Dear design office,

We run a chain of drone racing halls and flying schools. We own the aircraft, and our mechanics repair them between heats. We need a small racing quadcopter, flown through video goggles, for our one-design class. We would take 3,000 a year.

The class fixes the size at 130 mm across the motor diagonal, with propellers of three-inch diameter and pitch. It also fixes the motors at 49,950 rpm unloaded on 11.1 V, and the lasting power at 220 W. Propellers must fit our spares: a 1.5 mm shaft between two M2 screws 5 mm apart. Our three-cell packs weigh 53 g, have XT30 plugs and are held by a 12 mm strap. The cameras we stock are 19 mm wide, with an M2 thread in each side. Goggles work at 5.8 GHz, and our laptops connect by micro-USB.

Without the pack it should weigh no more than 115 g and stand no higher than 60 mm. To fit our cases it may measure 230 mm at most over the propeller tips. At full throttle it must lift five times its flying weight.

Pupils crash all day. It should bear 100 N pressed up under any one motor, and 100 N on top of the body. We fly in dusty halls and over damp grass, but not in rain. A lost aircraft must be easy to find in long grass, and marshals must tell aircraft apart from behind.

Pilots set the camera anywhere from level to 45 degrees up, and change video channel at the start line, without taking anything off. Mechanics have hex keys and a soldering iron. They want to open the aircraft and see the boards with everything still connected.

We understand that you have casting, sheet metal, machining, moulding, printing, forging, rubber and woodworking shops, a circuit-board line, and the usual suppliers of fasteners, bearings, wire and electronics.

Kind regards,
Fleet manager

# The design

**What the class and the crashes ask**

I expect 93 g without the pack. A sum piece by piece comes nearer 100 g, so I take 100 + 53 = 153 g for loads, or 1.5 N. Five times that is 7.5 N, or 1.9 N per propeller. The lasting current is 220 / 11.1 = 20 A, 5 A per motor. The frame is sized by the two 100 N loads, for thrust hardly bends it.

**Four discs and a body between them**

The motors stand 41 mm ahead of and behind the centre, which leaves 5.9 mm between the front and rear discs on each side. The front pair is 105 mm apart and the rear pair 98 mm. The nose reaches alongside the front motors: at the rear spacing a front blade would come to 49 - 38.1 = 10.9 mm from the centreline, and the body's side is at 11.5 mm. At 52.5 mm the gap is 2.9 mm. The tail ends ahead of the rear motors, where the gap is about 2 mm. The diagonal comes to 130.5 mm.

A body closed around the boards would be the obvious choice. But the flight controller is 27.5 mm wide, so its sides would stand at least 4.3 mm further out, the motors would follow, and the diagonal would grow to 137 mm. I keep the sides 19 mm apart, as the camera asks, and let the boards stick out through them.

**One plate for body and arms**

Separate arms would be quicker to replace. Pressed with 100 N, a front arm sees its highest stress where it leaves the body, 38 mm from the motor and 8.5 mm wide. In 3 mm plate that is 100 × 38 × 6 / (8.5 × 3²) = 298 MPa. Woven glass-epoxy breaks at about 415 MPa along its lengthwise threads and 345 MPa along the crosswise ones, and each diagonal of the frame follows one of the two. A 2.2 mm screw hole there would raise the stress to 298 × 8.5 / 6.3 = 402 MPa, before the peak at the hole's edge is counted, and a 2.5 mm plate would raise it to 429 MPa. So body and arms are one 3 mm plate without joints.

Carbon laminate would be stiffer, and would save about 3 g on the plate. But it conducts, and here solder joints and board edges pass through the side frames, while the receiver lies on the plate. Glass-epoxy insulates and lets radio through. It is drilled and routed on the circuit-board line, nested at 45 degrees so that the threads run nearly along the arms.

**A cage that the boards look through**

Two identical 2 mm arches of the same laminate stand with tabs in the plate's slots. Each is open at the foot, so it comes down over the finished stack. The USB socket and channel button can be reached through the same openings.

If half of the 100 N lands on one arch where it is only about 3 mm wide, 14.5 mm from the rear screw, the moment as a plain beam is 50 × 38.5 × 14.5 / 53 = 527 N·mm. That gives 527 / (2 × 3² / 6) = 176 MPa.

An M3 standoff ties the arches at the top, and two moulded crossbars of glass-filled nylon tie them at the plate. The rear bar also clamps both battery leads, so it has to insulate.

The canopy is a 1.3 mm band between the arches, with a hollow fin, an aerial boss and seats for the tail board. A mould for these shapes would need several slides; at 3,000 a year I print it in PA12 powder, lying on its side. A rubbery print would take more knocks, but the canopy's saddles must hold the crossbars square.

**Torque for a three-inch propeller**

I estimate 2.3 N of thrust at 34,000 rpm, with the pack sagging to 9.5 V. Ideal power is 2.3^1.5 / √(2 × 1.2 × 0.00456) = 33 W. At half that efficiency the shaft needs 67 W, or 67 / 3,560 = 19 mN·m. A motor of 4,500 rpm/V gives 60 / (2π × 4,500) = 2.1 mN·m per ampere: 21 at the 10 A peak, and 11 at the lasting 5 A, if the heat allows.

An inner rotor in the same 14.2 mm would leave a magnet circle of perhaps 7 mm. Torque goes with its square, so it would give (7 / 11.4)² = 0.38 of this. Hence an outrunner with direct drive: an 11 mm stator of 17 sheets with nine teeth, twelve magnets and a 0.2 mm air gap.

**Inside the motor**

Base and bell cap are turned from aluminium 6061 and anodised. Two shielded 1.5 × 4 × 2 mm bearings sit 6.8 mm apart in the base's bore. The cap is pressed down to a collar on the hardened stainless shaft; collar and clip groove together set 0.1 mm of end play. The mild-steel flux ring carries the magnets, and teeth on the cap space them. Windows in the cap let cooling air through. Each finished bell is balanced.

The propellers are moulded in nylon, which bends before it breaks. Their trailing edge is 0.5 mm, as thin as our moulds fill; a thinner one would drag less.

**Holding the camera's angle**

Two M2 screws clamp the camera between the arches. It weighs 5.3 g; with its mass 10 mm off the axis in a 20 g turn it needs 10 mN·m. At 50 N per screw, friction 0.2 and 1.5 mm radius, the clamp gives 30 mN·m. The lens meets its window's rim at 16 degrees down and 72 up.

**Boards, wires and the pack**

Speed controller, flight controller and video transmitter stand on four M2 posts, 20 mm apart. The flight controller floats in silicone grommets. The strap passes between the posts under the lowest board, where there is 16 mm of width. The pack lies on a foam pad below the plate. All six screws of stack and crossbars are countersunk there, and the pad's cross shape leaves them free.

Motor leads lie flat along the arms and are soldered at the speed controller's edges. Camera, tail and video cables have loops of slack. The tail board carries a buzzer and two lamps whose colour can be set. The circuit-board line is to coat all four boards with acrylic lacquer, with sockets, button, buzzer and solder pads masked. The joints are to be brushed with it once they are soldered. The model doesn't show this lacquer yet.

**Building and opening it**

The motors are built first, then screwed to the plate. The speed controller gets its battery leads from below, goes on its posts, and the motor leads are soldered. Crossbars, the other boards and the receiver follow. Canopy, aerial, tail board, camera and arches form a second group, which is connected while held above the stack, then lowered. Four M3 screws fix it. Propellers and pad come last.

For service the same four screws free the cage, and it lifts 35 mm with all wires connected. At that height the receiver's aerial has slid out of its hole in the canopy, and must be threaded back. A motor takes four screws and three solder joints. A broken arm means a new plate, with 22 screws to move.

**Check against the brief**

- Diagonal 130 mm: met, 130.5 mm as built. Three-inch propellers: diameter met, 76.2 mm; pitch met over the outer quarter of the blade, at 74 to 77 mm, but it falls off further in, to 62 mm at 22 mm radius. I must ask you where the class measures it; if there, the blade needs more twist.
- 49,950 rpm unloaded: met by the winding, 4,500 × 11.1. 220 W: not met, as the lasting 20 A overloads the plug; heat in motors, plug and fuse to be tested.
- Propeller seat: met, 1.5 mm shaft and M2 screws 5 mm apart. Strap: met, 12 mm in 16 mm. Camera: met, 19 mm with two M2 screws. 5.8 GHz and micro-USB: met by aerial and socket. XT30: fits your packs, but is overloaded.
- Mass 115 g: open. It is 93 g nominal or about 100 g by the sum, but the larger plug and tray may bring that to 115 g, with nothing to spare for the lacquer or the boards' chips, which the model lacks. The tray must be drawn lighter to make room; then to be weighed.
- Height 60 mm: met, 50 mm to the aerial's tip. Tips within 230 mm: met, 130.5 + 76.2 = 207 mm.
- Five times its weight: 4 × 2.3 / 1.5 = 6.1 by estimate, or 5.6 with the larger plug and tray; to be tested.
- 100 N under a motor: 298 of 345 to 415 MPa, but without the peak at the root's 2.2 mm fillet. That must be worked out, and the root widened if it is too high; then to be tested. 100 N on top: 176 MPa in the arch, but fin and aerial meet the ground first; to be tested.
- Camera 0 to 45 degrees and channel change with nothing removed: met, by a tilt from -16 to 72 degrees and a button open to the side.
- Opening with wires connected: met, though the receiver's aerial must be threaded back.
- Hex keys and soldering iron: not enough to change a board, as the stack's nylon nuts and spacers need a 4 mm spanner. Can you add one?
- Finding it and telling aircraft apart: buzzer and lamps fitted; to be tested in grass and in the hall.
- Dust and damp: to be tested. Motors and boards are open, and only the bearings have shields. The lacquer, once added, will cover the boards, all but their sockets, button and buzzer.

Three weak spots stay open. An arm absorbs only about 0.6 J by estimate, while a hit at 20 m/s carries 0.5 × 0.153 × 20² = 31 J, so fast crashes will break plates; I need to know whether you can live with that or want heavier arms. An arm rings at an estimated 185 Hz, not far below the 229 Hz of hovering rotors; the grommets must keep that from the sensor, which is to be worked out from their stiffness. The boards stand up to 3.3 mm outside the arches, and still need guards.

**A pack that could catch fire**

Bursts of 40 A exceed the plug's 30 A peak rating, and the lasting 20 A exceeds the 15 A usually given for continuous use. Aircraft and packs need a larger plug, such as the XT60, so I must ask you to refit your packs. Pulling the plug is the only isolation, and without a fuse a short would be fed until someone did. So a 40 A fuse is soldered between the plug's plus cup and the red lead. It passes the bursts, while a short through an estimated 45 mΩ of pack and leads draws 11.1 / 0.045 = 247 A, six times its rating, and opens it. A glue-lined sleeve stiffens its joints, but the plug must be pulled by its body, not by the leads. A blown fuse is changed with the soldering iron. The pack takes the landings, which can crush a cell. It needs a stiff tray that comes off with it, with walls that bear on the plate and carry the blow past the cells, proved by drop tests. To draw it I need the length, width and height of your packs. Larger plug and tray together may add 15 g; lift would still be 4 × 2.3 / 1.65 = 5.6 times the weight.

The larger plug and the tray are not yet in the model that follows, and both hold up its release.

design.py (build123d, millimetres) builds the pieces and their assembly, and ends with product, the parts list, where each made piece names the folder of its shop programs. Its other words: bodies: what moves as one, the first standing still; joins: how the copies of a body hold; joints: a tree, each at 0 in the pose drawn; holds_by: the pair that keeps a setting, or hand, or load; flexible: thin and springy; stops: copies that meet at the end of a range; cables: drawn only; order: each copy with the way it comes from, and how far; show: about six seconds of the product at work; yearly: how many are made in a year; spec: the ratings, loads, sizes and flows of such a product; drives: what moves each axis; tools: tool points with their payload; balances: it walks, flies, swims or balances; tolerances: datums, sizes and fits that matter, by piece. Part 1 of 2:

FILE: design.py
"""130 mm three-inch FPV racing quadcopter. The nose points to -y, the left side to +x; the origin lies under the stack."""

from functools import cache
from math import atan2, cos, degrees, hypot, radians, sin, sqrt, tan

from build123d import *


# ---- Axes: motor place, sense from above (+1 anticlockwise), angle at which the rotor stands
FRONT_X, REAR_X, MOTOR_Y = 52.5, 49, 41  # the blade tips pass the cage by 2 or more, at rest and bent up under thrust
ROTORS = {
    "rear right": (-REAR_X, MOTOR_Y, -1, 195),
    "front right": (-FRONT_X, -MOTOR_Y, 1, 52),
    "rear left": (REAR_X, MOTOR_Y, 1, 161),
    "front left": (FRONT_X, -MOTOR_Y, -1, -34),
}
PIVOT = (-30, 25)  # camera axis: y, z
TILT, TILT_RANGE = 40, (-16, 72)  # above the horizon; at each end the lens meets the rim of its window

# ---- Screws: head diameter and height, key
M2, M2_CLEAR, M2_PITCH, M2_HEAD = 2, 2.2, 0.4, (3.8, 2, 1.5)  # ISO 4762
M3, M3_CLEAR, M3_PITCH, M3_HEAD = 3, 3.2, 0.5, (5.7, 1.65, 2)  # ISO 7380
SUNK_HEAD, COUNTERSINK = (4.5, 1.3), 4.6  # ISO 10642 M2: diameter and key. No head stands proud above the battery
MOTOR_SCREW, PROP_SCREW, CAMERA_SCREW, STACK_SCREW, CROSSBAR_SCREW, CAGE_SCREW = 5, 8, 6, 12, 8, 6  # lengths

# ---- Bottom plate
PLATE_T = 3
PLATE_Z = M2_HEAD[1]  # it stands on the heads of the motor screws
DECK = PLATE_Z + PLATE_T
ARM_ROOT_W, ARM_TIP_W = 9.8, 6.7  # at the stack's centre and at the motor's
PAD_D, PAD_BLEND = 16.4, 8
WAIST_X, WAIST_R = 15.5, 7
NOSE_Y, TAIL_Y, END_X, END_R = -32.4, 27.4, 13.5, 3
FRONT_FLARE, REAR_FLARE, NOTCH_R = (18.3, -16), (16, 16), 2.2
CUTOUT_Y, CUTOUT_R, CUTOUT_BAR, CUTOUT_TIP_R = -19.5, 6.8, 1.6, 0.8
MOTOR_PCD, CLIP_RELIEF_D = 9, 4.2  # foot of an 11 mm motor: 4 x M2 on 9
TAB_Y, TAB_L, TAB_H, TAB_PLAY, RELIEF_R = (-27.2, 22.2), 4.2, 2.6, 0.2, 0.6

# ---- Arches; outlines are y, z
ARCH_T, CAGE_W = 2, 19  # the gap takes a 19 mm micro camera
ARCH_X = CAGE_W / 2
ARCH_BACK = [(-32, DECK), (-38, 14), (-41.5, 22), (-41.5, 29.5), (-36.5, 35.7), (-27, 38.4), (-15, 38.5), (0, 35.5),
             (13.5, 30), (23, 23), (28.7, 16), (29.3, 10), (27, DECK)]
STACK_WINDOW = [(-25.2, 12), (-24, 20), (-20.5, 27), (-13, 31.3), (-3, 31.8), (9, 29), (17.5, 23.2), (21, 15.5), (20.4, 9)]
EYE_WINDOW, EYE_CORNER = [(-38.3, 22.3), (-38.5, 28), (-35, 32.6), (-29, 34.5), (-23, 34.8)], (-24.5, 29.2)
CHEEK_WINDOW, CHEEK_TOP = [(-37.4, 19.2), (-34.5, 14.3), (-29.7, 10.6)], (-26.6, 23.5)
LOBE_R, WINDOW_R = 3.3, 0.8
STANDOFF, STANDOFF_AF = (-16.5, 34.8), 4.7
CROSSBAR_AF, CROSSBAR_THREAD, CROSSBAR_DRILL, CAGE_LEAD_IN = 6, 4.75, 5.5, 0.4  # two bars lie on the plate, each on one screw from below
CROSSBARS = [(y, DECK + CROSSBAR_AF / 2) for y in (-29.5, 23.5)]
CAGE_SCREWS = [STANDOFF, *CROSSBARS]

# ---- Canopy
CANOPY_INSET, CANOPY_W, CANOPY_WALL = 0.2, CAGE_W - 0.2, 1.3
SLEEVE_WALL, SLEEVE_PLAY, CANOPY_FOOT = 1.7, 0.3, DECK + 1
LENS_WINDOW_W, LENS_WINDOW_ENDS = 12, (-11, 67)  # ends: degrees above the horizon, about the pivot
BROW_R, BROW_ENDS = 10.9, (80, 110)  # the window's upper rim is thickened inward, and stops the lens
FIN_ROOT, FIN_SLOPE, FIN_BLEND = (-19.5, 38.4), 14, 1
FIN_ROWS = [(-1.5, -2, 33.4, 3.6), (0.5, 0.6, 31.6, 3.4), (2.5, 3.3, 30.8, 3.1), (5, 6.9, 30.9, 2.7), (7.5, 11, 31.8, 2.3), (10, 15.7, 33.2, 1.9),
            (12, 20.3, 34.2, 1.5), (13.4, 24.3, 34.3, 1.15), (14.3, 27.5, 33.7, 0.8), (14.8, 30.3, 32.5, 0.4)]  # height, from, to, half width
FIN_HOLLOW = [(-1.5, 9, 29.5, 2.2), (2.5, 10, 29, 1.9), (6, 14, 29.3, 1.3), (9, 21, 30, 0.8)]  # open below, so that the fin gives
BOSS_FOOT, BOSS_LEAN, BOSS_D, BOSS_H, BOSS_BLEND = (15.3, 28.8), 34, 7.2, 6, 0.5
BOSS_BORE, COAX_HOLE = (4.4, 4.8), 3.3  # the bore narrows to a floor, on which the antenna stands; its plug passes the hole
GATE_RELIEF = (2.4, 0.6)  # diameter and height of the room in each saddle for a crossbar's gate mark
TAIL_SEAT_W, TAIL_SEAT_LAP = 3.5, 1  # the tail board lies in two seats while the arches go on
AERIAL_X, AERIAL_Y, AERIAL_Z, AERIAL_HOLE = 6.9, -5.7, 36.7, 1.8
LAMP_X, LAMP_HOLE = 7, 2.2
BUZZER_FLARE_AT, BUZZER_FLARE = (26, 17.8), 35  # the upper rim of the buzzer's hole stands square to the wall

# ---- Motor, 1106 outrunner; heights from the top of the plate
MOTOR_D, MOTOR_H = 14.2, 14.4
FLANGE_H, NOTCH_AT, NOTCH_D = 2.2, 7.4, 6.4
STEP_D, STATOR_Z, TUBE_D, TUBE_TOP, TUBE_BORE = 5.8, 3.7, 4.96, 11, 3.3
BEARING = (1.5, 4, 2)  # 681X ZZ: bore, outside, width
BEARING_Z, BEARING_SEAT = (0.2, TUBE_TOP - BEARING[2]), 3.99
RACE_D, BALL_ROW, BALL_PLAY = 2.4, (3.2, 0.8), 0.04
LEAD_IN = 0.15
STATOR_D, STATOR_BORE, LAMINATION_T, LAMINATIONS, TEETH = 11, 5, 0.35, 17, 9
YOKE_D, TOOTH_W, SHOE_AT, SHOE_W, SLOT_R = 6.2, 1.1, 4.8, 2.7, 0.18
KEY_NOTCH_D, COAT_T = 0.6, 0.08  # the sheets are stacked on a keyed mandrel, bonded and coated
STATOR_H = LAMINATIONS * LAMINATION_T
COIL = [(3.25, 2.1, 0.7), (4.7, 2.9, 1.05)]  # radius, width, height of the end turns
MAGNETS, MAGNET_W, MAGNET_H, AIR_GAP = 12, 2.45, 6, 0.2
COMB_H, COMB_GAP = 0.6, 2.5  # teeth on the cap's spigot space the magnets
RING_Z, RING_H, RING_BORE = 2.5, 8, 13.2
SPIGOT_H, SPIGOT_TIGHT, CAP_BORE, CAP_CEILING = 0.8, 0.03, 11.8, 11.5
SPOKE_TOP, SPOKE_CHAMFER, SPOKES, SEAT_D = 13.3, 0.7, 3, 8.2
VENT_FLOOR, VENT_AT, VENT_SPAN, VENT_R = 11.3, 4.3, 78, 1.1
SHAFT_D, SHAFT_L, SHAFT_Z = BEARING[0] - 0.01, 20, -1.4  # it slides into the bearings
SHAFT_HOLE, SHAFT_TIGHT = 2, 0.015  # the shaft has a land in the cap, as large as the smallest reamer
COLLAR_D = 2.3  # the cap is pressed down to the shaft's collar, which stands on the upper inner ring
WASHER_D, WASHER_BORE, WASHER_T, END_PLAY = 2.3, 1.55, 0.5, 0.1  # collar and groove give this play
CLIP_D, CLIP_T, GROOVE_D, GROOVE_W = 3.25, 0.3, 1.2, 0.5  # DIN 6799 1.2; the groove is as wide as the narrowest blade
GROOVE_Z = BEARING_Z[0] - WASHER_T - END_PLAY - CLIP_T
PHASE_D, PHASE_PITCH, PHASE_Z, PHASE_END = 1.2, 1.3, 0.95, 4.95  # motor leads, 26 AWG
SLEEVE_FROM, SLEEVE_L, SHRINK_T = 7.6, 7, 0.3

# ---- Propeller, 3 x 3 inch; the seat is the 1.5 mm shaft between two M2 screws 5 apart
PROP_D, BLADES, HUB_D, HUB_H, HUB_DRAFT, PROP_SCREW_PITCH, HUB_BORE, HUB_HOLE = 76.2, 3, 9.6, 5.5, 1, 5, 1.5, 2.1
BLADE_ROWS = [(3, 2.2, -2.6, 2, 12, 2.4), (5.5, 3.6, -3.7, 1.4, 18, 1.9), (8, 4.9, -4.7, 0.8, 22, 1.55), (12, 5.8, -5.3, 0.5, 24, 1.3),
              (17, 6.1, -5.1, 0.4, 25, 1.15), (22, 5.9, -4.5, 0.4, 24, 1), (27, 5.2, -3.8, 0.4, 23, 0.9), (32, 4.1, -3.2, 0.4, 21, 0.8),
              (35.5, 3.1, -2.7, 0.4, 19, 0.75), (38.5, 2, -2.3, 0.4, 17.5, 0.7)]  # radius, leading edge, trailing edge and its height, blade angle, thickness
CAMBER, TIP_R = 0.05, 4
TRAILING_T = 0.5  # the thinnest edge that the shop's moulds fill

# ---- Stack: 20 x 20 mm, M2
STACK_PITCH, POST_AF, POST_FLOOR = 20, 4, 0.5
FOOT_H, SPACER, TOP_SPACER, NUT_H = 4.5, (5.5, 6), (4.5, 3), 1.6  # spacers: height and stud; the two harness sockets stand clear of each other
DAMPER_D, DAMPER_NECK, DAMPER_T = 5, 4, 1  # the flight controller floats in four grommets, whose flanges are squeezed from 1.2
DAMPER_SLEEVE = (2.1, 3)  # bore and outside; the top spacers are tightened on these sleeves
ESC_SIZE, ESC_T, FC_SIZE, FC_T, VTX_SIZE, VTX_T, BOARD_R = 27, 1.6, 27.5, 1, 26, 1, 2.5
ESC_Z = DECK + FOOT_H
FC_Z = ESC_Z + ESC_T + SPACER[0] + DAMPER_T
VTX_Z = FC_Z + FC_T + DAMPER_T + TOP_SPACER[0]
FINGER_PITCH, FINGER_W, FINGER_END, PHASE_PAD_X, PHASE_HOLE = 3.45, 2.35, 14.8, 13.4, 1.15
PHASE_PAD_Y = [(k - 2.5) * FINGER_PITCH for k in range(6)]
PHASE_PADS = [(side * PHASE_PAD_X, y) for side in (-1, 1) for y in PHASE_PAD_Y]
BATTERY_PAD, BATTERY_HOLE = (2.3, 11.5), 2  # the leads are soldered from below
BATTERY_PADS = [(side * BATTERY_PAD[0], BATTERY_PAD[1]) for side in (-1, 1)]  # plus, minus
VTX_WAIST, VTX_BAY = 18, 14
WIRE_PITCH, WIRE_PAD_AT = 1.8, 12.4
SIDE_PADS = [(-WIRE_PAD_AT, (3.5 - k) * WIRE_PITCH) for k in range(8)]  # lamp, buzzer, ground, 5 V; spare; 5 V, ground, receiver
FRONT_PADS = [((k - 3) * WIRE_PITCH, -WIRE_PAD_AT) for k in range(7)]  # camera: video, ground, 5 V; transmitter: 5 V, ground, video, control
SH_SOCKET, SH_PLUG, SH_PROUD, SH_TIGHT, SH_PITCH, SH_WAYS = (8, 4.25, 2.9), (7, 4.6, 1.9), 1.7, 0.03, 1, 6  # JST SH
HARNESS_Y, VTX_SOCKET = -12.9, (3.3, -12.4)  # mouths
USB, USB_MOUTH_X = (7.5, 5.6, 2.5), 14.7  # micro-USB B
UFL_AT, BUTTON_AT, BUTTON = (5, 10.5), (-7.4, -2.5), (2.6, 4.6, 1.9)

# ---- Tail board, with buzzer and two lamps
TAIL_BOARD_Y, TAIL_BOARD_T, TAIL_BOARD_Z, TAIL_TAB_Z, TAIL_PLAY = 22.4, 1, (13, 20), (13.6, 18.4), 0.25
BUZZER_Z, BUZZER_D, BUZZER_H = 17, 9, 4.2
TAIL_PADS = [((k - 1.5) * WIRE_PITCH, 14.4) for k in range(4)]  # x, z

# ---- Camera, 19 mm micro; distances along the line of sight from the pivot
CASE, CASE_R, CASE_NOSE = (-2.2, 1.7), 2, (14, 11, 4.7)
LOCK_RING, LENS_D, LENS_END, BARREL_D, BARREL_PITCH = (11, 2), 10.2, 10.6, 8, 0.5  # M8 lens thread
SENSOR_BOARD, SENSOR_T, SENSOR_AT = 18, 1, -5.5
CAMERA_SOCKET, CAMERA_SOCKET_AT = (6, 4, 2.9), (-2.6, 6.3)
CAMERA_THREAD = 4.5
CAMERA_WIRE, WIRE_RELIEF = 0.8, (5.4, 1.3, 1.4)  # a bead of silicone holds the wires at the flight controller's edge
PILLAR_PITCH, PILLAR_D, SENSOR_SCREW, SENSOR_SCREW_HEAD = 14, 3, (1.4, 0.3, 3), (2.4, 0.6)  # M1.4 x 3

# ---- Antenna, receiver, battery lead
ANTENNA = [(2.3, 1), (2.3, 10.3), (1.5, 12.2), (1.5, 18.6)]  # radius, height along the boss
WHIP_D, WHIP_END = 1, 25
RECEIVER, RECEIVER_Y = (16, 7.6, 4.2), -20.6
LEAD_D, LEAD_X = 2.3, 2.8  # 18 AWG
LEAD_NOTCH, LEAD_NOTCH_R, LEAD_FLARE_R = 1.6, 1, 6  # the rear crossbar clamps both leads to the plate, in notches that flare at both ends
XT30, XT30_PITCH, XT30_AT, SHRINK_L = (10.2, 11, 5.2), 5, (2.7, 64, 6.8), 16
FUSE = (3.1, 10.1)  # width and length; it sits between the plug's plus cup and the red lead
XT30_PLUS_R, XT30_MINUS_R, XT30_RIDGE = 0.9, 2.2, 0.7  # the shroud is square at plus and round at minus
FOAM_SIZE, FOAM_ARM, FOAM_T = 28, 14, 2

UP = (Align.CENTER, Align.CENTER, Align.MIN)
DOWN = (Align.CENTER, Align.CENTER, Align.MAX)


def polar(r, angle):
    return r * cos(radians(angle)), r * sin(radians(angle))


def arm_angle(x, y):
    return degrees(atan2(y, x))


def nearest(sketch, points):
    """The corner of a sketch next to each point."""
    return [sketch.vertices().sort_by_distance((*p, 0))[0] for p in points]


def turned(profile):
    """A closed (radius, z) profile, as the face that is revolved about z."""
    with BuildSketch(Plane.XZ) as s:
        with BuildLine():
            Polyline(*profile, close=True)
        make_face()
    return s.sketch


# ================================================================ Frame

@cache
def plate_outline():
    with BuildSketch() as s:
        Rectangle(2 * WAIST_X, 2 * REAR_FLARE[1])
        for end, (x, y) in ((NOSE_Y, FRONT_FLARE), (TAIL_Y, REAR_FLARE)):
            Polygon(*[(-END_X, end), (END_X, end), (x, y), (-x, y)][::1 if end < 0 else -1], align=None)
        for x, y, *_ in ROTORS.values():
            with Locations(Rot(Z=arm_angle(x, y))):
                Polygon((0, -ARM_ROOT_W / 2), (hypot(x, y), -ARM_TIP_W / 2), (hypot(x, y), ARM_TIP_W / 2), (0, ARM_ROOT_W / 2), align=None)
            with Locations((x, y)):
                Circle(PAD_D / 2)
        both = lambda *points: [(side * x, y) for x, y in points for side in (-1, 1)]
        necks = [(Rot(Z=arm_angle(x, y)) * Pos(hypot(x, y) - PAD_D / 2, side * ARM_TIP_W / 2)).position for x, y, *_ in ROTORS.values() for side in (-1, 1)]
        fillet(nearest(s, [(p.X, p.Y) for p in necks]), PAD_BLEND)
        fillet(nearest(s, both((WAIST_X, -WAIST_R), (WAIST_X, WAIST_R))), WAIST_R)
        fillet(nearest(s, both((FRONT_FLARE[0], FRONT_FLARE[1] - 4), (REAR_FLARE[0], REAR_FLARE[1] + 4))), NOTCH_R)
        fillet(nearest(s, both((END_X, NOSE_Y), (END_X, TAIL_Y))), END_R)
    return s.sketch


@cache
def plate_cutouts():
    """Two drops either side of an S-shaped bar."""
    r, half = CUTOUT_R, CUTOUT_BAR / 2
    with BuildSketch() as drop:
        Circle(r)
        Rectangle(2 * r, r, align=(Align.CENTER, Align.MAX), mode=Mode.SUBTRACT)
        with Locations((-r / 2 - half / 2, 0)):
            Circle(r / 2 - half / 2)
        with Locations((r / 2 - half / 2, 0)):
            Circle(r / 2 + 3 * half / 2, mode=Mode.SUBTRACT)
        fillet(drop.vertices().sort_by(Axis.X)[-1], CUTOUT_TIP_R)
    with BuildSketch() as s:
        with Locations((0, CUTOUT_Y)), PolarLocations(0, 2):
            add(drop.sketch)
    return s.sketch


@cache
def plate_slots():
    with BuildSketch() as s:
        with Locations(*[(side * (ARCH_X + ARCH_T / 2), y) for side in (-1, 1) for y in TAB_Y]):
            Rectangle(ARCH_T + TAB_PLAY, TAB_L + TAB_PLAY)
            with GridLocations(ARCH_T + TAB_PLAY, TAB_L + TAB_PLAY - 2 * RELIEF_R, 2, 2):
                Circle(RELIEF_R)
    return s.sketch


def motor_holes(x, y):
    return [(x + dx, y + dy) for dx, dy in (polar(MOTOR_PCD / 2, arm_angle(x, y) + 45 + 90 * k) for k in range(4))]


POSTS = [(x * STACK_PITCH / 2, y * STACK_PITCH / 2) for x in (-1, 1) for y in (-1, 1)]
PLATE_SCREWS = POSTS + [(0, y) for y, _ in CROSSBARS]
MOTOR_HOLES = [p for x, y, *_ in ROTORS.values() for p in motor_holes(x, y)]


def make_bottom_plate():
    with BuildPart() as p:
        extrude(plate_outline(), PLATE_T, dir=(0, 0, 1))
        extrude(plate_cutouts(), PLATE_T, dir=(0, 0, 1), mode=Mode.SUBTRACT)
        extrude(plate_slots(), PLATE_T, dir=(0, 0, 1), mode=Mode.SUBTRACT)
        with Locations(*MOTOR_HOLES):
            Hole(M2_CLEAR / 2)
        with Locations(*[Plane((x, y, 0), z_dir=(0, 0, -1)) for x, y in PLATE_SCREWS]):
            CounterSinkHole(M2_CLEAR / 2, COUNTERSINK / 2, counter_sink_angle=90)
        with Locations(*[(x, y) for x, y, *_ in ROTORS.values()]):
            Hole(CLIP_RELIEF_D / 2)
    return p.part


@cache
def arch_outline():
    """Drawn flat: x is the aircraft's y, y its z."""
    half = TAB_L / 2
    (front, rear), foot = TAB_Y, DECK - TAB_H
    with BuildSketch() as s:
        with BuildLine():
            Spline(*ARCH_BACK)
            Polyline(ARCH_BACK[0], (front - half, DECK), (front - half, foot), (front + half, foot), (front + half, DECK))
            Spline((front + half, DECK), *STACK_WINDOW, (rear - half, DECK), tangents=((0, 1), (0, -1)))
            Polyline((rear - half, DECK), (rear - half, foot), (rear + half, foot), (rear + half, DECK), ARCH_BACK[-1])
        make_face()
        chamfer(s.vertices().group_by(Axis.Y)[0], 0.4)
        with Locations((front - half, DECK - RELIEF_R), (rear + half, DECK - RELIEF_R)):
            Circle(RELIEF_R, mode=Mode.SUBTRACT)
    return s.sketch


@cache
def arch_windows():
    with BuildSketch() as s:
        for curve, corner in ((EYE_WINDOW, EYE_CORNER), (CHEEK_WINDOW, CHEEK_TOP)):
            with BuildLine():
                Spline(*curve)
                Polyline(curve[-1], corner, curve[0])
            make_face()
        with Locations(PIVOT), Locations(polar(LOBE_R / 6, 110)):
            Circle(5 * LOBE_R / 6, mode=Mode.SUBTRACT)
        fillet(nearest(s, [EYE_WINDOW[0], EYE_WINDOW[-1], EYE_CORNER, CHEEK_WINDOW[0], CHEEK_TOP]), WINDOW_R)
        fillet(nearest(s, [CHEEK_WINDOW[-1]]), 2 * WINDOW_R)
        with Locations((TAIL_BOARD_Y + TAIL_BOARD_T / 2, sum(TAIL_TAB_Z) / 2)):
            SlotCenterToCenter(TAIL_TAB_Z[1] - TAIL_TAB_Z[0], TAIL_BOARD_T + TAIL_PLAY, rotation=90)
    return s.sketch


def make_arch():
    with BuildPart() as p:
        extrude(arch_outline(), ARCH_T, dir=(0, 0, 1))
        extrude(arch_windows(), ARCH_T, dir=(0, 0, 1), mode=Mode.SUBTRACT)
        with Locations(*CAGE_SCREWS):
            Hole(M3_CLEAR / 2)
        with Locations(PIVOT):
            Hole(M2_CLEAR / 2)
    return p.part


def make_crossbar():
    """Front and rear are the same piece."""
    end, flare = CROSSBAR_AF / 2 - CAGE_LEAD_IN, LEAD_NOTCH + LEAD_FLARE_R - CROSSBAR_AF / 2
    with BuildPart() as p:
        with BuildSketch(Plane.YZ):
            RegularPolygon(CROSSBAR_AF / 2, 6, major_radius=False)
        extrude(amount=ARCH_X, both=True)
        with BuildSketch():  # the ends are chamfered, for the arches to come down past them
            Polygon((-ARCH_X, 0), (ARCH_X, 0), (ARCH_X, end), (0, end + ARCH_X), (-ARCH_X, end), align=None)
        revolve(axis=Axis.X, mode=Mode.INTERSECT)
        with Locations(*[Plane((side * ARCH_X, 0, 0), z_dir=(side, 0, 0)) for side in (-1, 1)]):
            Hole(M3 / 2, depth=CROSSBAR_THREAD)
            Hole((M3 - M3_PITCH) / 2, depth=CROSSBAR_DRILL)
        Hole(M2 / 2)
        with BuildSketch(Plane.XZ), Locations((0, -CROSSBAR_AF / 2)), GridLocations(2 * LEAD_X, 0, 2, 1):
            RectangleRounded(LEAD_D, 2 * LEAD_NOTCH, LEAD_NOTCH_R)
        revolve(axis=Axis((0, 0, flare), (1, 0, 0)), mode=Mode.SUBTRACT)
    return p.part


def under_arch(inset):
    """The side view of all that lies so far inside the arch's back."""
    back = Edge.make_spline([Vector(*p) for p in ARCH_BACK])
    points = [back @ (k / 24) + (back % (k / 24)).cross(Vector(0, 0, 1)) * inset for k in range(25)]
    with BuildSketch(Plane.YZ) as s:
        with BuildLine():
            Spline(*points)
            Polyline(points[-1], (points[-1].X, 0), (points[0].X, 0), points[0])
        make_face()
    return s.sketch


BOSS = Plane((0, *BOSS_FOOT), x_dir=(1, 0, 0), z_dir=(0, *polar(1, 90 - BOSS_LEAN)))
TAIL = Plane((0, TAIL_BOARD_Y, 0), x_dir=(-1, 0, 0), z_dir=(0, 1, 0))  # its y is the aircraft's z


def sight(angle):
    """The plane through the camera's pivot that looks forward, so far above the horizon."""
    return Plane((0, *PIVOT), x_dir=(1, 0, 0), z_dir=(0, *polar(1, 180 - angle)))


def fin_sections(rows):
    fin, sections = Plane((0, *FIN_ROOT), x_dir=(0, *polar(1, -FIN_SLOPE)), z_dir=(0, *polar(1, 90 - FIN_SLOPE))), []
    for height, start, end, half in rows:
        with BuildSketch(fin.offset(height)) as s, Locations(((start + end) / 2, 0)):
            Ellipse((end - start) / 2, half)
        sections.append(s.sketch)
    return sections


def make_canopy():
    reach, half_w = 20, CANOPY_W / 2
    seats = ((STANDOFF_AF, [STANDOFF]), (CROSSBAR_AF, CROSSBARS))
    with BuildPart() as p:
        extrude(under_arch(CANOPY_INSET), half_w, both=True)
        loft(fin_sections(FIN_ROWS))
        fillet(p.edges(Select.NEW), FIN_BLEND)
        with BuildSketch(BOSS.offset(BOSS_H)):
            Circle(BOSS_D / 2)
        extrude(amount=-2 * BOSS_H)
        fillet(p.edges(Select.NEW), BOSS_BLEND)
        extrude(under_arch(CANOPY_INSET + CANOPY_WALL), CAGE_W, both=True, mode=Mode.SUBTRACT)
        loft(fin_sections(FIN_HOLLOW), mode=Mode.SUBTRACT)
        # a sleeve on the standoff, and a saddle on each crossbar
        with BuildSketch(Plane.YZ, mode=Mode.PRIVATE) as sleeves:
            for across, places in seats:
                with Locations(*places):
                    Circle(across / 2 + SLEEVE_WALL)
        extrude(sleeves.sketch & under_arch(CANOPY_INSET + CANOPY_WALL / 2), half_w, both=True)
        with BuildSketch(Plane.YZ):
            for across, places in seats:
                with Locations(*places):
                    RegularPolygon((across + SLEEVE_PLAY) / 2, 6, major_radius=False)
            with Locations(CROSSBARS[1]), Locations(((CROSSBAR_AF + SLEEVE_PLAY) / 2 / cos(radians(30)), 0)):  # below the bars' corners only the tail's wall goes on
                Rectangle(2 * MOTOR_Y, CROSSBAR_AF, align=(Align.MAX, Align.MAX))
            Rectangle(4 * MOTOR_Y, 2 * CANOPY_FOOT)
        extrude(amount=CAGE_W, both=True, mode=Mode.SUBTRACT)
        for side in (-1, 1):
            for depth in (0, CAGE_LEAD_IN):
                with BuildSketch(Plane.YZ.offset(side * (half_w - depth))), Locations(STANDOFF):
                    RegularPolygon((STANDOFF_AF + SLEEVE_PLAY) / 2 + CAGE_LEAD_IN - depth, 6, major_radius=False)
            loft(mode=Mode.SUBTRACT)
        with Locations(*[(side * LEAD_X, y, z + CROSSBAR_AF / 2) for side in (-1, 1) for y, z in CROSSBARS]):
            Cylinder(GATE_RELIEF[0] / 2, GATE_RELIEF[1], align=UP, mode=Mode.SUBTRACT)
        # seats for the tail board: a ledge under it, and a stop behind its lower and its upper edge
        (low, high), back, lap = TAIL_BOARD_Z, TAIL_BOARD_Y + TAIL_BOARD_T + TAIL_PLAY / 2, TAIL_SEAT_LAP
        with BuildSketch(Plane.YZ, mode=Mode.PRIVATE) as seat:
            with Locations((back, low - TAIL_PLAY / 2)):
                Rectangle(3 * lap, 3 * lap)
                Rectangle(3 * lap, 3 * lap, align=(Align.MAX, Align.MIN), mode=Mode.SUBTRACT)
            with Locations((back, high - lap)):
                Rectangle(4 * lap, 4 * lap, align=Align.MIN)
        for side in (-1, 1):
            extrude(Pos(X=side * half_w) * (seat.sketch & under_arch(CANOPY_INSET + CANOPY_WALL / 2)), TAIL_SEAT_W, dir=(-side, 0, 0))
        # lens window
        with BuildSketch(Plane.YZ, mode=Mode.PRIVATE) as brow, Locations(PIVOT):
            Polygon((0, 0), *[polar(reach, 180 - a) for a in BROW_ENDS[::-1]], align=None)
            Circle(BROW_R, mode=Mode.SUBTRACT)
        extrude(brow.sketch & under_arch(CANOPY_INSET + CANOPY_WALL / 2), half_w, both=True)
        with BuildSketch(Plane.YZ), Locations(PIVOT):
            Polygon((0, 0), *[polar(reach, 180 - a) for a in LENS_WINDOW_ENDS[::-1]], align=None)
        extrude(amount=LENS_WINDOW_W / 2, both=True, mode=Mode.SUBTRACT)
        with Locations(*[sight(a) for a in LENS_WINDOW_ENDS]):
            Cylinder(LENS_WINDOW_W / 2, reach, align=UP, mode=Mode.SUBTRACT)
        # holes for antenna, aerials, buzzer and lamps, and notches for the battery leads
        with Locations(BOSS):
            Cylinder(COAX_HOLE / 2, 2 * BOSS_H, mode=Mode.SUBTRACT)
        with Locations(BOSS.offset(ANTENNA[0][1])):
            Cone(BOSS_BORE[0] / 2, BOSS_BORE[1] / 2, BOSS_H - ANTENNA[0][1], align=UP, mode=Mode.SUBTRACT)
        with Locations(*[Plane((side * AERIAL_X, AERIAL_Y, AERIAL_Z), z_dir=BOSS.z_dir) for side in (-1, 1)]):
            Cylinder(AERIAL_HOLE / 2, 6, mode=Mode.SUBTRACT)
        with BuildSketch(TAIL.offset(-BUZZER_H)):
            with Locations((0, BUZZER_Z)):
                Circle(BUZZER_D / 2 + 0.25)
                with GridLocations(2 * LAMP_X, 0, 2, 1):
                    Circle(LAMP_HOLE / 2)
            with Locations((0, DECK + LEAD_D / 2)), GridLocations(2 * LEAD_X, 0, 2, 1):
                Circle(LEAD_D / 2 + 0.35)
        extrude(amount=reach, mode=Mode.SUBTRACT)
        with Locations(Plane((0, *BUZZER_FLARE_AT), z_dir=(0, *polar(1, BUZZER_FLARE)))):
            Cylinder(BUZZER_D / 2 + 0.2, reach, align=UP, mode=Mode.SUBTRACT)
    return p.part


def make_battery_pad():
    with BuildPart() as p:
        with BuildSketch() as s:
            Rectangle(FOAM_SIZE, FOAM_ARM)
            Rectangle(FOAM_ARM, FOAM_SIZE)
            fillet(s.vertices(), 2)
        extrude(amount=FOAM_T)
    return p.part


# ================================================================ Motor; z = 0 is the top of the plate, the leads leave toward -x

def make_motor_base():
    seat, c = BEARING_SEAT / 2, LEAD_IN
    lower, upper = BEARING_Z[0] + BEARING[2], BEARING_Z[1]
    with BuildPart() as p:
        revolve(turned([(seat + c, 0), (MOTOR_D / 2, 0), (MOTOR_D / 2, FLANGE_H), (STEP_D / 2, FLANGE_H), (STEP_D / 2, STATOR_Z),
                        (TUBE_D / 2, STATOR_Z), (TUBE_D / 2, TUBE_TOP - c), (TUBE_D / 2 - c, TUBE_TOP), (seat + c / 2, TUBE_TOP), (seat, TUBE_TOP - c),
                        (seat, upper), (TUBE_BORE / 2, upper), (TUBE_BORE / 2, lower), (seat, lower), (seat, c)]), Axis.Z)
        with PolarLocations(NOTCH_AT, 4):
            Hole(NOTCH_D / 2)
        with PolarLocations(MOTOR_PCD / 2, 4, start_angle=45):
            Hole(M2 / 2)
    return p.part


@cache
def lamination_outline():
    with BuildSketch() as s:
        Circle(YOKE_D / 2)
        with PolarLocations(SHOE_AT, TEETH):
            Rectangle(SHOE_AT - STATOR_BORE / 2, TOOTH_W, align=(Align.MAX, Align.CENTER))
            Rectangle(STATOR_D / 2, SHOE_W, align=(Align.MIN, Align.CENTER))
        Circle(STATOR_D / 2, mode=Mode.INTERSECT)
        fillet([v for v in s.vertices() if hypot(v.X, v.Y) < STATOR_D / 2 - 0.1], SLOT_R)
    return s.sketch


def make_lamination():
    with BuildPart() as p:
        extrude(lamination_outline(), LAMINATION_T, dir=(0, 0, 1))
        Hole(STATOR_BORE / 2)
        with Locations((STATOR_BORE / 2, 0)):
            Hole(KEY_NOTCH_D / 2)
    return p.part


def make_stator_insulation():
    """Epoxy in the slots and on both ends of the stack; bore, seat and pole faces stay bare."""
    with BuildPart() as p:
        with BuildSketch(Plane.XY.offset(STATOR_Z - COAT_T)):
            add(lamination_outline())
            offset(amount=COAT_T)
            Circle(STATOR_D / 2, mode=Mode.INTERSECT)
            Circle(STEP_D / 2 + COAT_T, mode=Mode.SUBTRACT)
        extrude(amount=STATOR_H + 2 * COAT_T)
        extrude(Pos(Z=STATOR_Z) * lamination_outline(), STATOR_H, dir=(0, 0, 1), mode=Mode.SUBTRACT)
    return p.part


def make_winding():
    """Nine coils of seven turns, every third in one phase; the cross-overs and star point lie under them, and three ends drop into a notch of the base."""
    wire, mid = 0.6, STATOR_Z + STATOR_H / 2
    with BuildPart() as coil:
        for radius, width, end in COIL:
            with BuildSketch(Plane.YZ.offset(radius)), Locations((0, mid)):
                RectangleRounded(width, STATOR_H + 2 * end, 0.4 * width)
        loft()
        with Locations((0, 0, mid)):
            Box(STATOR_D, TOOTH_W + 2 * COAT_T, STATOR_H + 2 * COAT_T, mode=Mode.SUBTRACT)
    with BuildPart() as p:
        with PolarLocations(0, TEETH):
            add(coil.part)
        revolve(turned([(3.9, FLANGE_H + 0.25), (5.3, FLANGE_H + 0.25), (5.3, FLANGE_H + 0.85), (3.9, FLANGE_H + 0.85)]), Axis.Z)
        with Locations((-PHASE_END, 0, PHASE_Z - wire / 2)), GridLocations(0, PHASE_PITCH, 1, 3):
            Cylinder(wire / 2, FLANGE_H + 0.6 - PHASE_Z + wire / 2, align=UP)
    return p.part


def make_flux_ring():
    with BuildPart() as p:
        revolve(turned([(RING_BORE / 2, RING_Z), (MOTOR_D / 2, RING_Z), (MOTOR_D / 2, RING_Z + RING_H), (RING_BORE / 2, RING_Z + RING_H)]), Axis.Z)
        chamfer(p.edges().filter_by(GeomType.CIRCLE), 0.1)
    return p.part


def make_magnet():
    top, inner = RING_Z + RING_H - SPIGOT_H, STATOR_D / 2 + AIR_GAP
    with BuildPart() as p:
        revolve(turned([(inner, top - MAGNET_H), (RING_BORE / 2, top - MAGNET_H), (RING_BORE / 2, top), (inner, top)]), Axis.Z)
        Box(MOTOR_D, MAGNET_W, top, align=(Align.MIN, Align.CENTER, Align.MIN), mode=Mode.INTERSECT)
    return p.part


@cache
def cap_vents():
    with BuildSketch() as vent:
        Polygon((0, 0), polar(MOTOR_D, -VENT_SPAN / 2), polar(MOTOR_D, VENT_SPAN / 2), align=None)
        Circle(VENT_AT, mode=Mode.SUBTRACT)
        fillet([v for v in vent.vertices() if hypot(v.X, v.Y) < MOTOR_D / 2], VENT_R)
    with BuildSketch() as s, PolarLocations(0, SPOKES):
        add(vent.sketch)
    return s.sketch


PROP_SCREWS = [(0, -PROP_SCREW_PITCH / 2), (0, PROP_SCREW_PITCH / 2)]


def make_bell_cap():
    shoulder, spigot, r = RING_Z + RING_H, (RING_BORE + SPIGOT_TIGHT) / 2, MOTOR_D / 2
    foot = shoulder - SPIGOT_H
    with BuildPart() as p:
        revolve(turned([(SHAFT_HOLE / 2, CAP_CEILING), (CAP_BORE / 2, CAP_CEILING), (CAP_BORE / 2, foot - COMB_H), (spigot - LEAD_IN, foot - COMB_H),
                        (spigot, foot), (spigot, shoulder), (r, shoulder), (r, SPOKE_TOP - SPOKE_CHAMFER), (r - SPOKE_CHAMFER, SPOKE_TOP),
                        (SEAT_D / 2, SPOKE_TOP), (SEAT_D / 2, MOTOR_H), (SHAFT_HOLE / 2, MOTOR_H)]), Axis.Z)
        with Locations((0, 0, foot)), PolarLocations(spigot, MAGNETS):
            Box(COMB_GAP, COMB_GAP, COMB_H, align=DOWN, mode=Mode.SUBTRACT)
        extrude(Pos(Z=VENT_FLOOR) * cap_vents(), MOTOR_H, dir=(0, 0, 1), mode=Mode.SUBTRACT)
        with Locations(*PROP_SCREWS):
            Hole(M2 / 2)
    return p.part


LAND = (SHAFT_HOLE + SHAFT_TIGHT) / 2
SHAFT_LAND = [(SHAFT_D / 2, TUBE_TOP), (COLLAR_D / 2, TUBE_TOP), (COLLAR_D / 2, CAP_CEILING), (LAND, CAP_CEILING),
              (LAND, MOTOR_H - LAND + SHAFT_D / 2), (SHAFT_D / 2, MOTOR_H)]  # radius, z


def make_shaft():
    with BuildPart() as p:
        with Locations((0, 0, SHAFT_Z)):
            Cylinder(SHAFT_D / 2, SHAFT_L, align=UP)
        chamfer(p.edges().filter_by(GeomType.CIRCLE), LEAD_IN)
        revolve(turned([(0, TUBE_TOP), *SHAFT_LAND[1:], (0, MOTOR_H)]), Axis.Z)
        revolve(turned([(GROOVE_D / 2, GROOVE_Z), (SHAFT_D, GROOVE_Z), (SHAFT_D, GROOVE_Z + GROOVE_W), (GROOVE_D / 2, GROOVE_Z + GROOVE_W)]), Axis.Z, mode=Mode.SUBTRACT)
    return p.part


def make_ring(bore, outside, height):
    """Washers and sleeves."""
    with BuildPart() as p:
        Cylinder(outside / 2, height, align=UP)
        Hole(bore / 2)
    return p.part


def make_inner_ring():
    with BuildPart() as p:
        Cylinder(RACE_D / 2, BEARING[2], align=UP)
        with Locations((0, 0, BEARING[2] / 2)):
            Cylinder(BALL_ROW[0] / 2, BALL_ROW[1])
        Hole(BEARING[0] / 2)
    return p.part


def make_outer_ring():
    with BuildPart() as p:
        Cylinder(BEARING[1] / 2, BEARING[2], align=UP)
        with Locations((0, 0, BEARING[2] / 2)):
            Cylinder(BALL_ROW[0] / 2 + BALL_PLAY, BALL_ROW[1] + 2 * BALL_PLAY, mode=Mode.SUBTRACT)
        Hole(RACE_D / 2 + BALL_PLAY)
    return p.part


def make_clip():
    with BuildPart() as p:
        with BuildSketch():
            Circle(CLIP_D / 2)
            Circle(GROOVE_D / 2, mode=Mode.SUBTRACT)
            Polygon((0, -0.45), (CLIP_D, -0.9), (CLIP_D, 0.9), (0, 0.45), align=None, mode=Mode.SUBTRACT)
        extrude(amount=CLIP_T)
    return p.part


def make_lead_sleeve():
    with BuildPart() as p:
        with BuildSketch(Plane.YZ.offset(-SLEEVE_FROM)), Locations((0, PHASE_Z)):
            SlotCenterToCenter(2 * PHASE_PITCH, 2 * PHASE_Z)
            SlotCenterToCenter(2 * PHASE_PITCH, 2 * (PHASE_Z - SHRINK_T), mode=Mode.SUBTRACT)
        extrude(amount=-SLEEVE_L)
    return p.part


# ================================================================ Propeller; a blade points along x, and hand = +1 turns anticlockwise

CHORD_STEPS = (0, 0.02, 0.1, 0.3, 0.5, 0.75, 1)  # from the leading edge
FULLNESS = (0, 0.39, 0.78, 1, 0.88, 0.52, 0)  # of a four-digit NACA section


def camber_line(row, hand, steps=CHORD_STEPS):
    r, lead, trail, height, angle, _ = row
    chord = lead - trail
    return [Vector(r, hand * (lead - chord * u), height + chord * ((1 - u) * tan(radians(angle)) + 4 * CAMBER * u * (1 - u))) for u in steps]


def blade_section(row, hand):
    """One curve from the trailing edge over the back, round the nose and along the face."""
    halves = [Vector(0, 0, (u * TRAILING_T + (row[5] - u * TRAILING_T) * full) / 2) for u, full in zip(CHORD_STEPS, FULLNESS)]
    back, face = ([p + h * side for p, h in zip(camber_line(row, hand), halves)] for side in (1, -1))
    steps = [sqrt(u) for u in CHORD_STEPS]
    curve = Edge.make_spline(back[:0:-1] + face, parameters=[-u for u in steps[:0:-1]] + steps)
    return Face(Wire([curve, Edge.make_line(face[-1], back[-1])]))


def propeller(hand):
    tip, lead = PROP_D / 2, BLADE_ROWS[-2][1] + 0.2
    with BuildPart() as blade:
        loft([blade_section(row, hand) for row in BLADE_ROWS])
        with BuildSketch(Plane.XY.offset(-1)) as corner:  # the tip is cut to the disc, and its leading corner rounded
            with Locations((tip - TIP_R - 0.1, hand * (lead - TIP_R + 0.4))):
                Rectangle(3 * TIP_R, 3 * TIP_R, align=(Align.MIN, Align.MIN if hand > 0 else Align.MAX))
                Circle(TIP_R, mode=Mode.SUBTRACT)
            with Locations((tip - 0.1, 0)):
                Rectangle(TIP_R, 4 * TIP_R, align=(Align.MIN, Align.CENTER))
        extrude(amount=2 * HUB_H, mode=Mode.SUBTRACT)
    with BuildPart() as p:
        Cone(HUB_D / 2, HUB_D / 2 - HUB_H * tan(radians(HUB_DRAFT)), HUB_H, align=UP)
        fillet(p.edges().sort_by(Axis.Z)[-1], 0.3)
        with PolarLocations(0, BLADES):
            add(blade.part)
        Hole(HUB_BORE / 2)
        with Locations(*PROP_SCREWS):
            Hole(HUB_HOLE / 2)
    return p.part


def make_propeller_ccw():
    return propeller(1)


def make_propeller_cw():
    return propeller(-1)


# ================================================================ Boards, bare; the underside is z = 0

def stack_board(outline, thickness, post_hole, *wire_holes):
    with BuildPart() as p:
        extrude(outline, thickness, dir=(0, 0, 1))
        for places, d in ((POSTS, post_hole), *wire_holes):
            with Locations(*places):
                Hole(d / 2)
    return p.part


@cache
def speed_controller_outline():
    gap = FINGER_PITCH - FINGER_W
    with BuildSketch() as s:
        RectangleRounded(ESC_SIZE, ESC_SIZE, BOARD_R)
        with GridLocations(0, FINGER_PITCH, 1, 6):
            RectangleRounded(2 * FINGER_END, FINGER_W, 0.6)
        with GridLocations(ESC_SIZE, FINGER_PITCH, 2, 5):
            Circle(gap / 2, mode=Mode.SUBTRACT)
        fillet(nearest(s, [(x * ESC_SIZE / 2, y * (PHASE_PAD_Y[-1] + FINGER_W / 2)) for x in (-1, 1) for y in (-1, 1)]), gap / 2)
    return s.sketch


@cache
def flight_controller_outline():
    with BuildSketch() as s:
        RectangleRounded(FC_SIZE, FC_SIZE, BOARD_R)
    return s.sketch


@cache
def video_transmitter_outline():
    with BuildSketch() as s:
        RectangleRounded(VTX_SIZE, VTX_SIZE, BOARD_R)
        with GridLocations(2 * VTX_SIZE / 2, 0, 2, 1):
            RectangleRounded(VTX_SIZE - VTX_WAIST, VTX_BAY, 1.5, mode=Mode.SUBTRACT)
        fillet(nearest(s, [(x * VTX_SIZE / 2, y * VTX_BAY / 2) for x in (-1, 1) for y in (-1, 1)]), 1.5)
    return s.sketch


@cache
def tail_board_outline():
    with BuildSketch() as s:
        for width, (low, high) in ((CAGE_W - TAIL_PLAY, TAIL_BOARD_Z), (CAGE_W + 2 * ARCH_T, TAIL_TAB_Z)):
            with Locations((0, (low + high) / 2)):
                Rectangle(width, high - low)
        chamfer(s.vertices().group_by(Axis.X)[0] + s.vertices().group_by(Axis.X)[-1], CAGE_LEAD_IN)
        with Locations(*[(side * (ARCH_X - TAIL_PLAY / 2 + 0.55), z) for side in (-1, 1) for z in TAIL_TAB_Z]):
            Circle(0.55, mode=Mode.SUBTRACT)
    return s.sketch


def make_speed_controller():
    return stack_board(speed_controller_outline(), ESC_T, M2_CLEAR, (PHASE_PADS, PHASE_HOLE), (BATTERY_PADS, BATTERY_HOLE))


def make_flight_controller():
    return stack_board(flight_controller_outline(), FC_T, DAMPER_NECK)


def make_video_transmitter():
    return stack_board(video_transmitter_outline(), VTX_T, M2_CLEAR)


def make_tail_board():
    with BuildPart() as p:
        extrude(tail_board_outline(), TAIL_BOARD_T, dir=(0, 0, 1))
    return p.part


# ================================================================ Bought parts

def add_shank(d, length):
    revolve(turned([(0, 0), (0, -length), (0.38 * d, -length), (d / 2, 0.12 * d - length), (d / 2, 0)]), Axis.Z)


def key_socket(key, top):
    with BuildSketch(Plane.XY.offset(top)) as s:
        RegularPolygon(key / 2, 6, major_radius=False)
    return s.sketch


def make_cap_screw(length):
    d, h, key = M2_HEAD
    with BuildPart() as p:
        revolve(turned([(0, 0), (d / 2, 0), (d / 2, 0.9 * h), (0.46 * d, h), (0, h)]), Axis.Z)
        add_shank(M2, length)
        extrude(key_socket(key, h), -0.55 * h, mode=Mode.SUBTRACT)
    return p.part


def make_button_screw():
    d, h, key = M3_HEAD
    with BuildPart() as p:
        with BuildSketch(Plane.XZ):
            with BuildLine():
                Polyline((0.22 * d, h), (0, h), (0, 0), (d / 2, 0), (d / 2, 0.15 * h))
                RadiusArc((0.22 * d, h), (d / 2, 0.15 * h), d / 2)
            make_face()
        revolve(axis=Axis.Z)
        add_shank(M3, CAGE_SCREW)
        extrude(key_socket(key, h), -0.6 * h, mode=Mode.SUBTRACT)
    return p.part


def make_sunk_screw(length):
    """The top of the head is z = 0."""
    d, key = SUNK_HEAD
    with BuildPart() as p:
        Cone(0, d / 2, d / 2, align=DOWN)
        add_shank(M2, length)
        extrude(key_socket(key, 0), -0.6 * key, mode=Mode.SUBTRACT)
    return p.part


def make_pan_screw(thread, length, head):
    d, h = head
    with BuildPart() as p:
        Cylinder(d / 2, h, align=UP)
        fillet(p.edges().sort_by(Axis.Z)[-1], h / 2)
        add_shank(thread, length)
        with Locations((0, 0, h)), PolarLocations(0, 2, angular_range=180):
            Box(d / 2, d / 8, h / 2, align=DOWN, mode=Mode.SUBTRACT)
    return p.part


def make_hex(across, height, thread, depth=None, stud=0):
    """Nuts and standoffs, tapped through; spacers, tapped from below, with a stud on top."""
    with BuildPart() as p:
        with BuildSketch():
            RegularPolygon(across / 2, 6, major_radius=False)
        extrude(amount=height)
        Cylinder(thread / 2, depth or height, align=UP, mode=Mode.SUBTRACT)
        if stud:
            with Locations((0, 0, height)):
                Cylinder(thread / 2, stud, align=UP)
    return p.part


def make_damper():
    """z = 0 is the underside of the board in its groove."""
    with BuildPart() as p:
        with Locations((0, 0, FC_T / 2)):
            Cylinder(DAMPER_D / 2, FC_T + 2 * DAMPER_T)
            Cylinder(DAMPER_D / 2, FC_T, mode=Mode.SUBTRACT)
            Cylinder(DAMPER_NECK / 2, FC_T)
        Hole(DAMPER_SLEEVE[1] / 2)
    return p.part


PILLARS = [(x * PILLAR_PITCH / 2, y * PILLAR_PITCH / 2) for x in (-1, 1) for y in (-1, 1)]


def make_camera_case():
    (back, front), (root, neck, nose) = CASE, CASE_NOSE
    with BuildPart() as p:
        with BuildSketch(Plane.XY.offset(back)):
            RectangleRounded(CAGE_W, CAGE_W, CASE_R)
        extrude(amount=front - back)
        with BuildSketch(Plane.XY.offset(front)):
            RectangleRounded(CAGE_W, CAGE_W, CASE_R)
        with BuildSketch(Plane.XY.offset(front + 1)):
            RectangleRounded(root + 1, root + 1, root / 3)
        loft()
        revolve(turned([(0, front + 1), (root / 2, front + 1), (neck / 2, nose - 0.8), (neck / 2, nose), (0, nose)]), Axis.Z)
        with Locations(*[(x, y, SENSOR_AT + SENSOR_T) for x, y in PILLARS]):
            Cylinder(PILLAR_D / 2, back - SENSOR_AT - SENSOR_T, align=UP)
            Cylinder(SENSOR_SCREW[0] / 2, SENSOR_SCREW[2], align=UP, mode=Mode.SUBTRACT)
        Hole(BARREL_D / 2)
        with Locations(*[Plane((side * ARCH_X, 0, 0), z_dir=(side, 0, 0)) for side in (-1, 1)]):
            Hole(M2 / 2, depth=CAMERA_THREAD)
    return p.part


def make_camera_lens():
    r, foot = LENS_D / 2, CASE_NOSE[2] + LOCK_RING[1]
    with BuildPart() as p:
        revolve(turned([(0, CASE[0]), (BARREL_D / 2, CASE[0]), (BARREL_D / 2, foot), (r, foot), (r, LENS_END - 0.4), (r - 0.4, LENS_END),
                        (r - 1, LENS_END), (r - 1.2, LENS_END - 0.3), (1.9, LENS_END - 0.3), (1.5, LENS_END - 0.7), (0, LENS_END - 0.5)]), Axis.Z)
    return p.part


def make_lock_ring():
    with BuildPart() as p:
        with BuildSketch(Plane.XY.offset(CASE_NOSE[2])):
            Circle(LOCK_RING[0] / 2)
            Circle(BARREL_D / 2, mode=Mode.SUBTRACT)
            with PolarLocations(LOCK_RING[0] / 2, 36):
                Circle(0.2, mode=Mode.SUBTRACT)
        extrude(amount=LOCK_RING[1])
    return p.part


def make_camera_board():
    with BuildPart() as p:
        with BuildSketch(Plane.XY.offset(SENSOR_AT)):
            RectangleRounded(SENSOR_BOARD, SENSOR_BOARD, CASE_R)
        extrude(amount=SENSOR_T)
        with Locations(*PILLARS):
            Hole(SENSOR_SCREW[0] / 2 + 0.1)
        with Locations((0, 0, SENSOR_AT + SENSOR_T)):  # sensor
            Box(7, 6, 1.2, align=UP)
        with Locations((1.5, -1.5, SENSOR_AT)):  # image processor
            Box(7, 7, 0.9, align=DOWN)
    return p.part


def make_camera_socket():
    with BuildPart() as p:
        with Locations((*CAMERA_SOCKET_AT, SENSOR_AT)):
            Box(*CAMERA_SOCKET, align=DOWN)
    return p.part


def make_wire_relief():
    with BuildPart() as p:
        Box(*WIRE_RELIEF, align=UP)
        fillet(p.edges().group_by(Axis.Z)[-1], 0.3)
        with BuildSketch(Plane.XZ), Locations((0, 0.6 * CAMERA_WIRE)), GridLocations(WIRE_PITCH, 0, 3, 1):
            Circle(CAMERA_WIRE / 2)
        extrude(amount=WIRE_RELIEF[1], both=True, mode=Mode.SUBTRACT)
    return p.part

def make_sh_socket():
    """The mouth is at y = 0 and faces -y."""
    with BuildPart() as p:
        Box(*SH_SOCKET, align=(Align.CENTER, Align.MIN, Align.MIN))
        with Locations((0, 0, SH_SOCKET[2] / 2)):
            Box(SH_PLUG[0] - SH_TIGHT, 2 * (SH_PLUG[1] - SH_PROUD), SH_PLUG[2], mode=Mode.SUBTRACT)
            Box(1, 2 * (SH_PLUG[1] - SH_PROUD), SH_PLUG[2] / 2 + 0.2, align=DOWN, mode=Mode.SUBTRACT)
    return p.part


def make_sh_plug():
    with BuildPart() as p:
        with Locations((0, -SH_PROUD, SH_SOCKET[2] / 2)):
            Box(*SH_PLUG, align=(Align.CENTER, Align.MIN, Align.CENTER))
            Box(1, SH_PLUG[1], SH_PLUG[2] / 2 + 0.2, align=(Align.CENTER, Align.MIN, Align.MAX))
            Box(SH_SOCKET[0], 0.8, SH_PLUG[2] + 0.6, align=(Align.CENTER, Align.MIN, Align.CENTER))
    return p.part


def make_usb_socket():
    """The mouth is at x = 0 and faces +x."""
    width, depth, height = USB

    def shell(inset):
        with BuildSketch(Plane.YZ) as s:
            w = width / 2 - inset
            Polygon((1 - w, inset), (w - 1, inset), (w, inset + 0.9), (w, height - inset), (-w, height - inset), (-w, inset + 0.9), align=None)
            fillet(s.vertices(), 0.5 - inset)
        return s.sketch

    with BuildPart() as p:
        extrude(shell(0), depth, dir=(-1, 0, 0))
        extrude(shell(0.3), depth - 1.5, dir=(-1, 0, 0), mode=Mode.SUBTRACT)
        with Locations((-depth / 2 - 0.4, 0, height - 0.95)):  # tongue
            Box(depth - 1.5, 5, 0.6)
        with Locations((-1.6, 0, height)), GridLocations(0, 4.6, 1, 2):  # latch windows
            Box(1, 0.7, 0.7, mode=Mode.SUBTRACT)
    return p.part


def make_coax_socket():
    with BuildPart() as p:
        Box(2.6, 2.6, 0.35, align=UP)
        Cylinder(1, 1.25, align=UP)
    return p.part


def make_coax_plug():
    """U.FL; the cable leaves toward +x."""
    with BuildPart() as p:
        with Locations((0, 0, 0.45)):
            Cylinder(1.3, 1.7, align=UP)
            with Locations((0, 0, 0.6)):
                Box(2.8, 1.4, 1.1, align=(Align.MIN, Align.CENTER, Align.MIN))
            Cylinder(1, 0.8, align=UP, mode=Mode.SUBTRACT)
    return p.part


def make_button():
    with BuildPart() as p:
        Box(*BUTTON, align=UP)
        with Locations((-BUTTON[0] / 2, 0, BUTTON[2] / 2)):
            Box(2, 2, 1)
    return p.part


def make_buzzer():
    with BuildPart() as p:
        Cylinder(BUZZER_D / 2, BUZZER_H, align=UP)
        chamfer(p.edges().sort_by(Axis.Z)[-1], 0.3)
        with Locations((0, 0, BUZZER_H)):
            Hole(0.7, depth=1.5)
    return p.part


def make_solder_bead(d):
    with BuildPart() as p:
        with Locations((0, 0, 0.2 * d)):
            Sphere(d / 2)
        split(bisect_by=Plane.XY)
    return p.part


def make_antenna():
    with BuildPart() as p:
        revolve(turned([(0, ANTENNA[0][1]), *ANTENNA, (0, ANTENNA[-1][1])]), Axis.Z)
        fillet(p.edges().filter_by(GeomType.CIRCLE).sort_by(Axis.Z)[1:3], 2)
    return p.part


def make_antenna_whip():
    with BuildPart() as p:
        with Locations((0, 0, ANTENNA[-1][1])):
            Cylinder(WHIP_D / 2, WHIP_END - ANTENNA[-1][1], align=UP)
    return p.part


def make_receiver():
    with BuildPart() as p:
        Box(*RECEIVER, align=UP)
        fillet(p.edges().filter_by(Axis.X), 1.2)
    return p.part


def make_battery_plug():
    """XT30, male: the solder cups face -y at y = 0; plus lies toward -x."""
    width, length, height = XT30

    def shroud(inset):
        with BuildSketch(Plane.XZ) as s:
            Rectangle(width - 2 * inset, height - 2 * inset)
            fillet(s.vertices().group_by(Axis.X)[0], XT30_PLUS_R - inset)
            fillet(s.vertices().group_by(Axis.X)[-1], XT30_MINUS_R - inset)
        return s.sketch

    with BuildPart() as p:
        extrude(shroud(0), length, dir=(0, 1, 0))
        extrude(shroud(-0.2), XT30_RIDGE, dir=(0, 1, 0))
        for k in (1, 3):  # grooves for the fingers
            extrude(Pos(Y=k * XT30_RIDGE) * (shroud(-0.2) - shroud(0.2)), XT30_RIDGE, dir=(0, 1, 0), mode=Mode.SUBTRACT)
        extrude(shroud(0.6), 1, dir=(0, 1, 0), mode=Mode.SUBTRACT)
        Box(0.8, 1, height - 1, align=(Align.CENTER, Align.MIN, Align.CENTER))  # wall between the cups
        extrude(Pos(Y=length) * shroud(0.6), 6.5, dir=(0, -1, 0), mode=Mode.SUBTRACT)
        with BuildSketch(Plane.XZ.offset(2)), GridLocations(XT30_PITCH, 0, 2, 1):  # pins and their cups
            Circle(LEAD_D / 2)
        extrude(amount=-length - 1)
    return p.part


def make_fuse():
    with BuildPart() as p:
        Box(FUSE[0], FUSE[0], FUSE[1], align=UP)
    return p.part


def make_fuse_sleeve():
    """Square over the plug's cup and the fuse, and round on the red lead."""
    width, room, end = FUSE[0], FUSE[1] + 3, SHRINK_L + 1
    with BuildPart() as p:
        Box(width + 2 * SHRINK_T, width + 2 * SHRINK_T, room + SHRINK_T, align=UP)
        Cylinder(LEAD_D / 2 + SHRINK_T, end, align=UP)
        Box(width, width, room, align=UP, mode=Mode.SUBTRACT)
        Cylinder(LEAD_D / 2, end, align=UP, mode=Mode.SUBTRACT)
    return p.part


def make_plug_sleeve():
    """Shrunk on the solder cup, and wider over the lead's jacket."""
    r, end = LEAD_D / 2, SHRINK_L + 1
    with BuildPart() as p:
        revolve(turned([(r, 0), (r + SHRINK_T, 0), (r + SHRINK_T, 3.5), (r + 1.5 * SHRINK_T, 4.5), (r + 1.5 * SHRINK_T, end), (r, end)]), Axis.Z)
    return p.part


# ================================================================ Where things stand

MOTORS = [Pos(x, y, DECK) * Rot(Z=arm_angle(x, y)) for x, y, *_ in ROTORS.values()]
BELLS = [Pos(x, y, DECK) * Rot(Z=angle) for x, y, _, angle in ROTORS.values()]
SENSES = [sense for _, _, sense, _ in ROTORS.values()]
CAMERA = sight(TILT).location
FLIPPED = Rot(X=180)
SUNK_Z = PLATE_Z + (COUNTERSINK - SUNK_HEAD[0]) / 2
ESC_TOP, FC_TOP, VTX_TOP = ESC_Z + ESC_T, FC_Z + FC_T, VTX_Z + VTX_T
SOCKETS = [Pos(0, HARNESS_Y, ESC_TOP), Pos(0, HARNESS_Y, FC_Z) * Rot(Y=180), Pos(*VTX_SOCKET, VTX_TOP)]
COAX = Pos(*UFL_AT, VTX_TOP) * Rot(Z=-110)


def sideways(side, y, z, x=ARCH_X + ARCH_T):
    """On an arch's outer face, with z pointing outward."""
    return Plane((side * x, y, z), x_dir=(0, 1, 0), z_dir=(side, 0, 0)).location


if __name__ == "__main__":
    arch, base, lamination, winding = make_arch(), make_motor_base(), make_lamination(), make_winding()
    flux_ring, magnet, cap, shaft, clip, sleeve = make_flux_ring(), make_magnet(), make_bell_cap(), make_shaft(), make_clip(), make_lead_sleeve()
    outer, inner, insulation = make_outer_ring(), make_inner_ring(), make_stator_insulation()
    washer, shrink = make_ring(WASHER_BORE, WASHER_D, WASHER_T), make_plug_sleeve()
    damper, damper_sleeve = make_damper(), make_ring(*DAMPER_SLEEVE, FC_T + 2 * DAMPER_T)
    ccw, cw = make_propeller_ccw(), make_propeller_cw()
    motor_screw, prop_screw, camera_screw = make_cap_screw(MOTOR_SCREW), make_cap_screw(PROP_SCREW), make_cap_screw(CAMERA_SCREW)
    cage_screw, sensor_screw = make_button_screw(), make_pan_screw(*SENSOR_SCREW[::2], SENSOR_SCREW_HEAD)
    stack_screw, crossbar_screw = make_sunk_screw(STACK_SCREW), make_sunk_screw(CROSSBAR_SCREW)
    crossbar, foot, nut = make_crossbar(), make_hex(POST_AF, FOOT_H, M2), make_hex(POST_AF, NUT_H, M2)
    spacer, top_spacer = (make_hex(POST_AF, h, M2, h - POST_FLOOR, stud) for h, stud in (SPACER, TOP_SPACER))
    socket, plug, bead, big_bead = make_sh_socket(), make_sh_plug(), make_solder_bead(2.1), make_solder_bead(3.4)
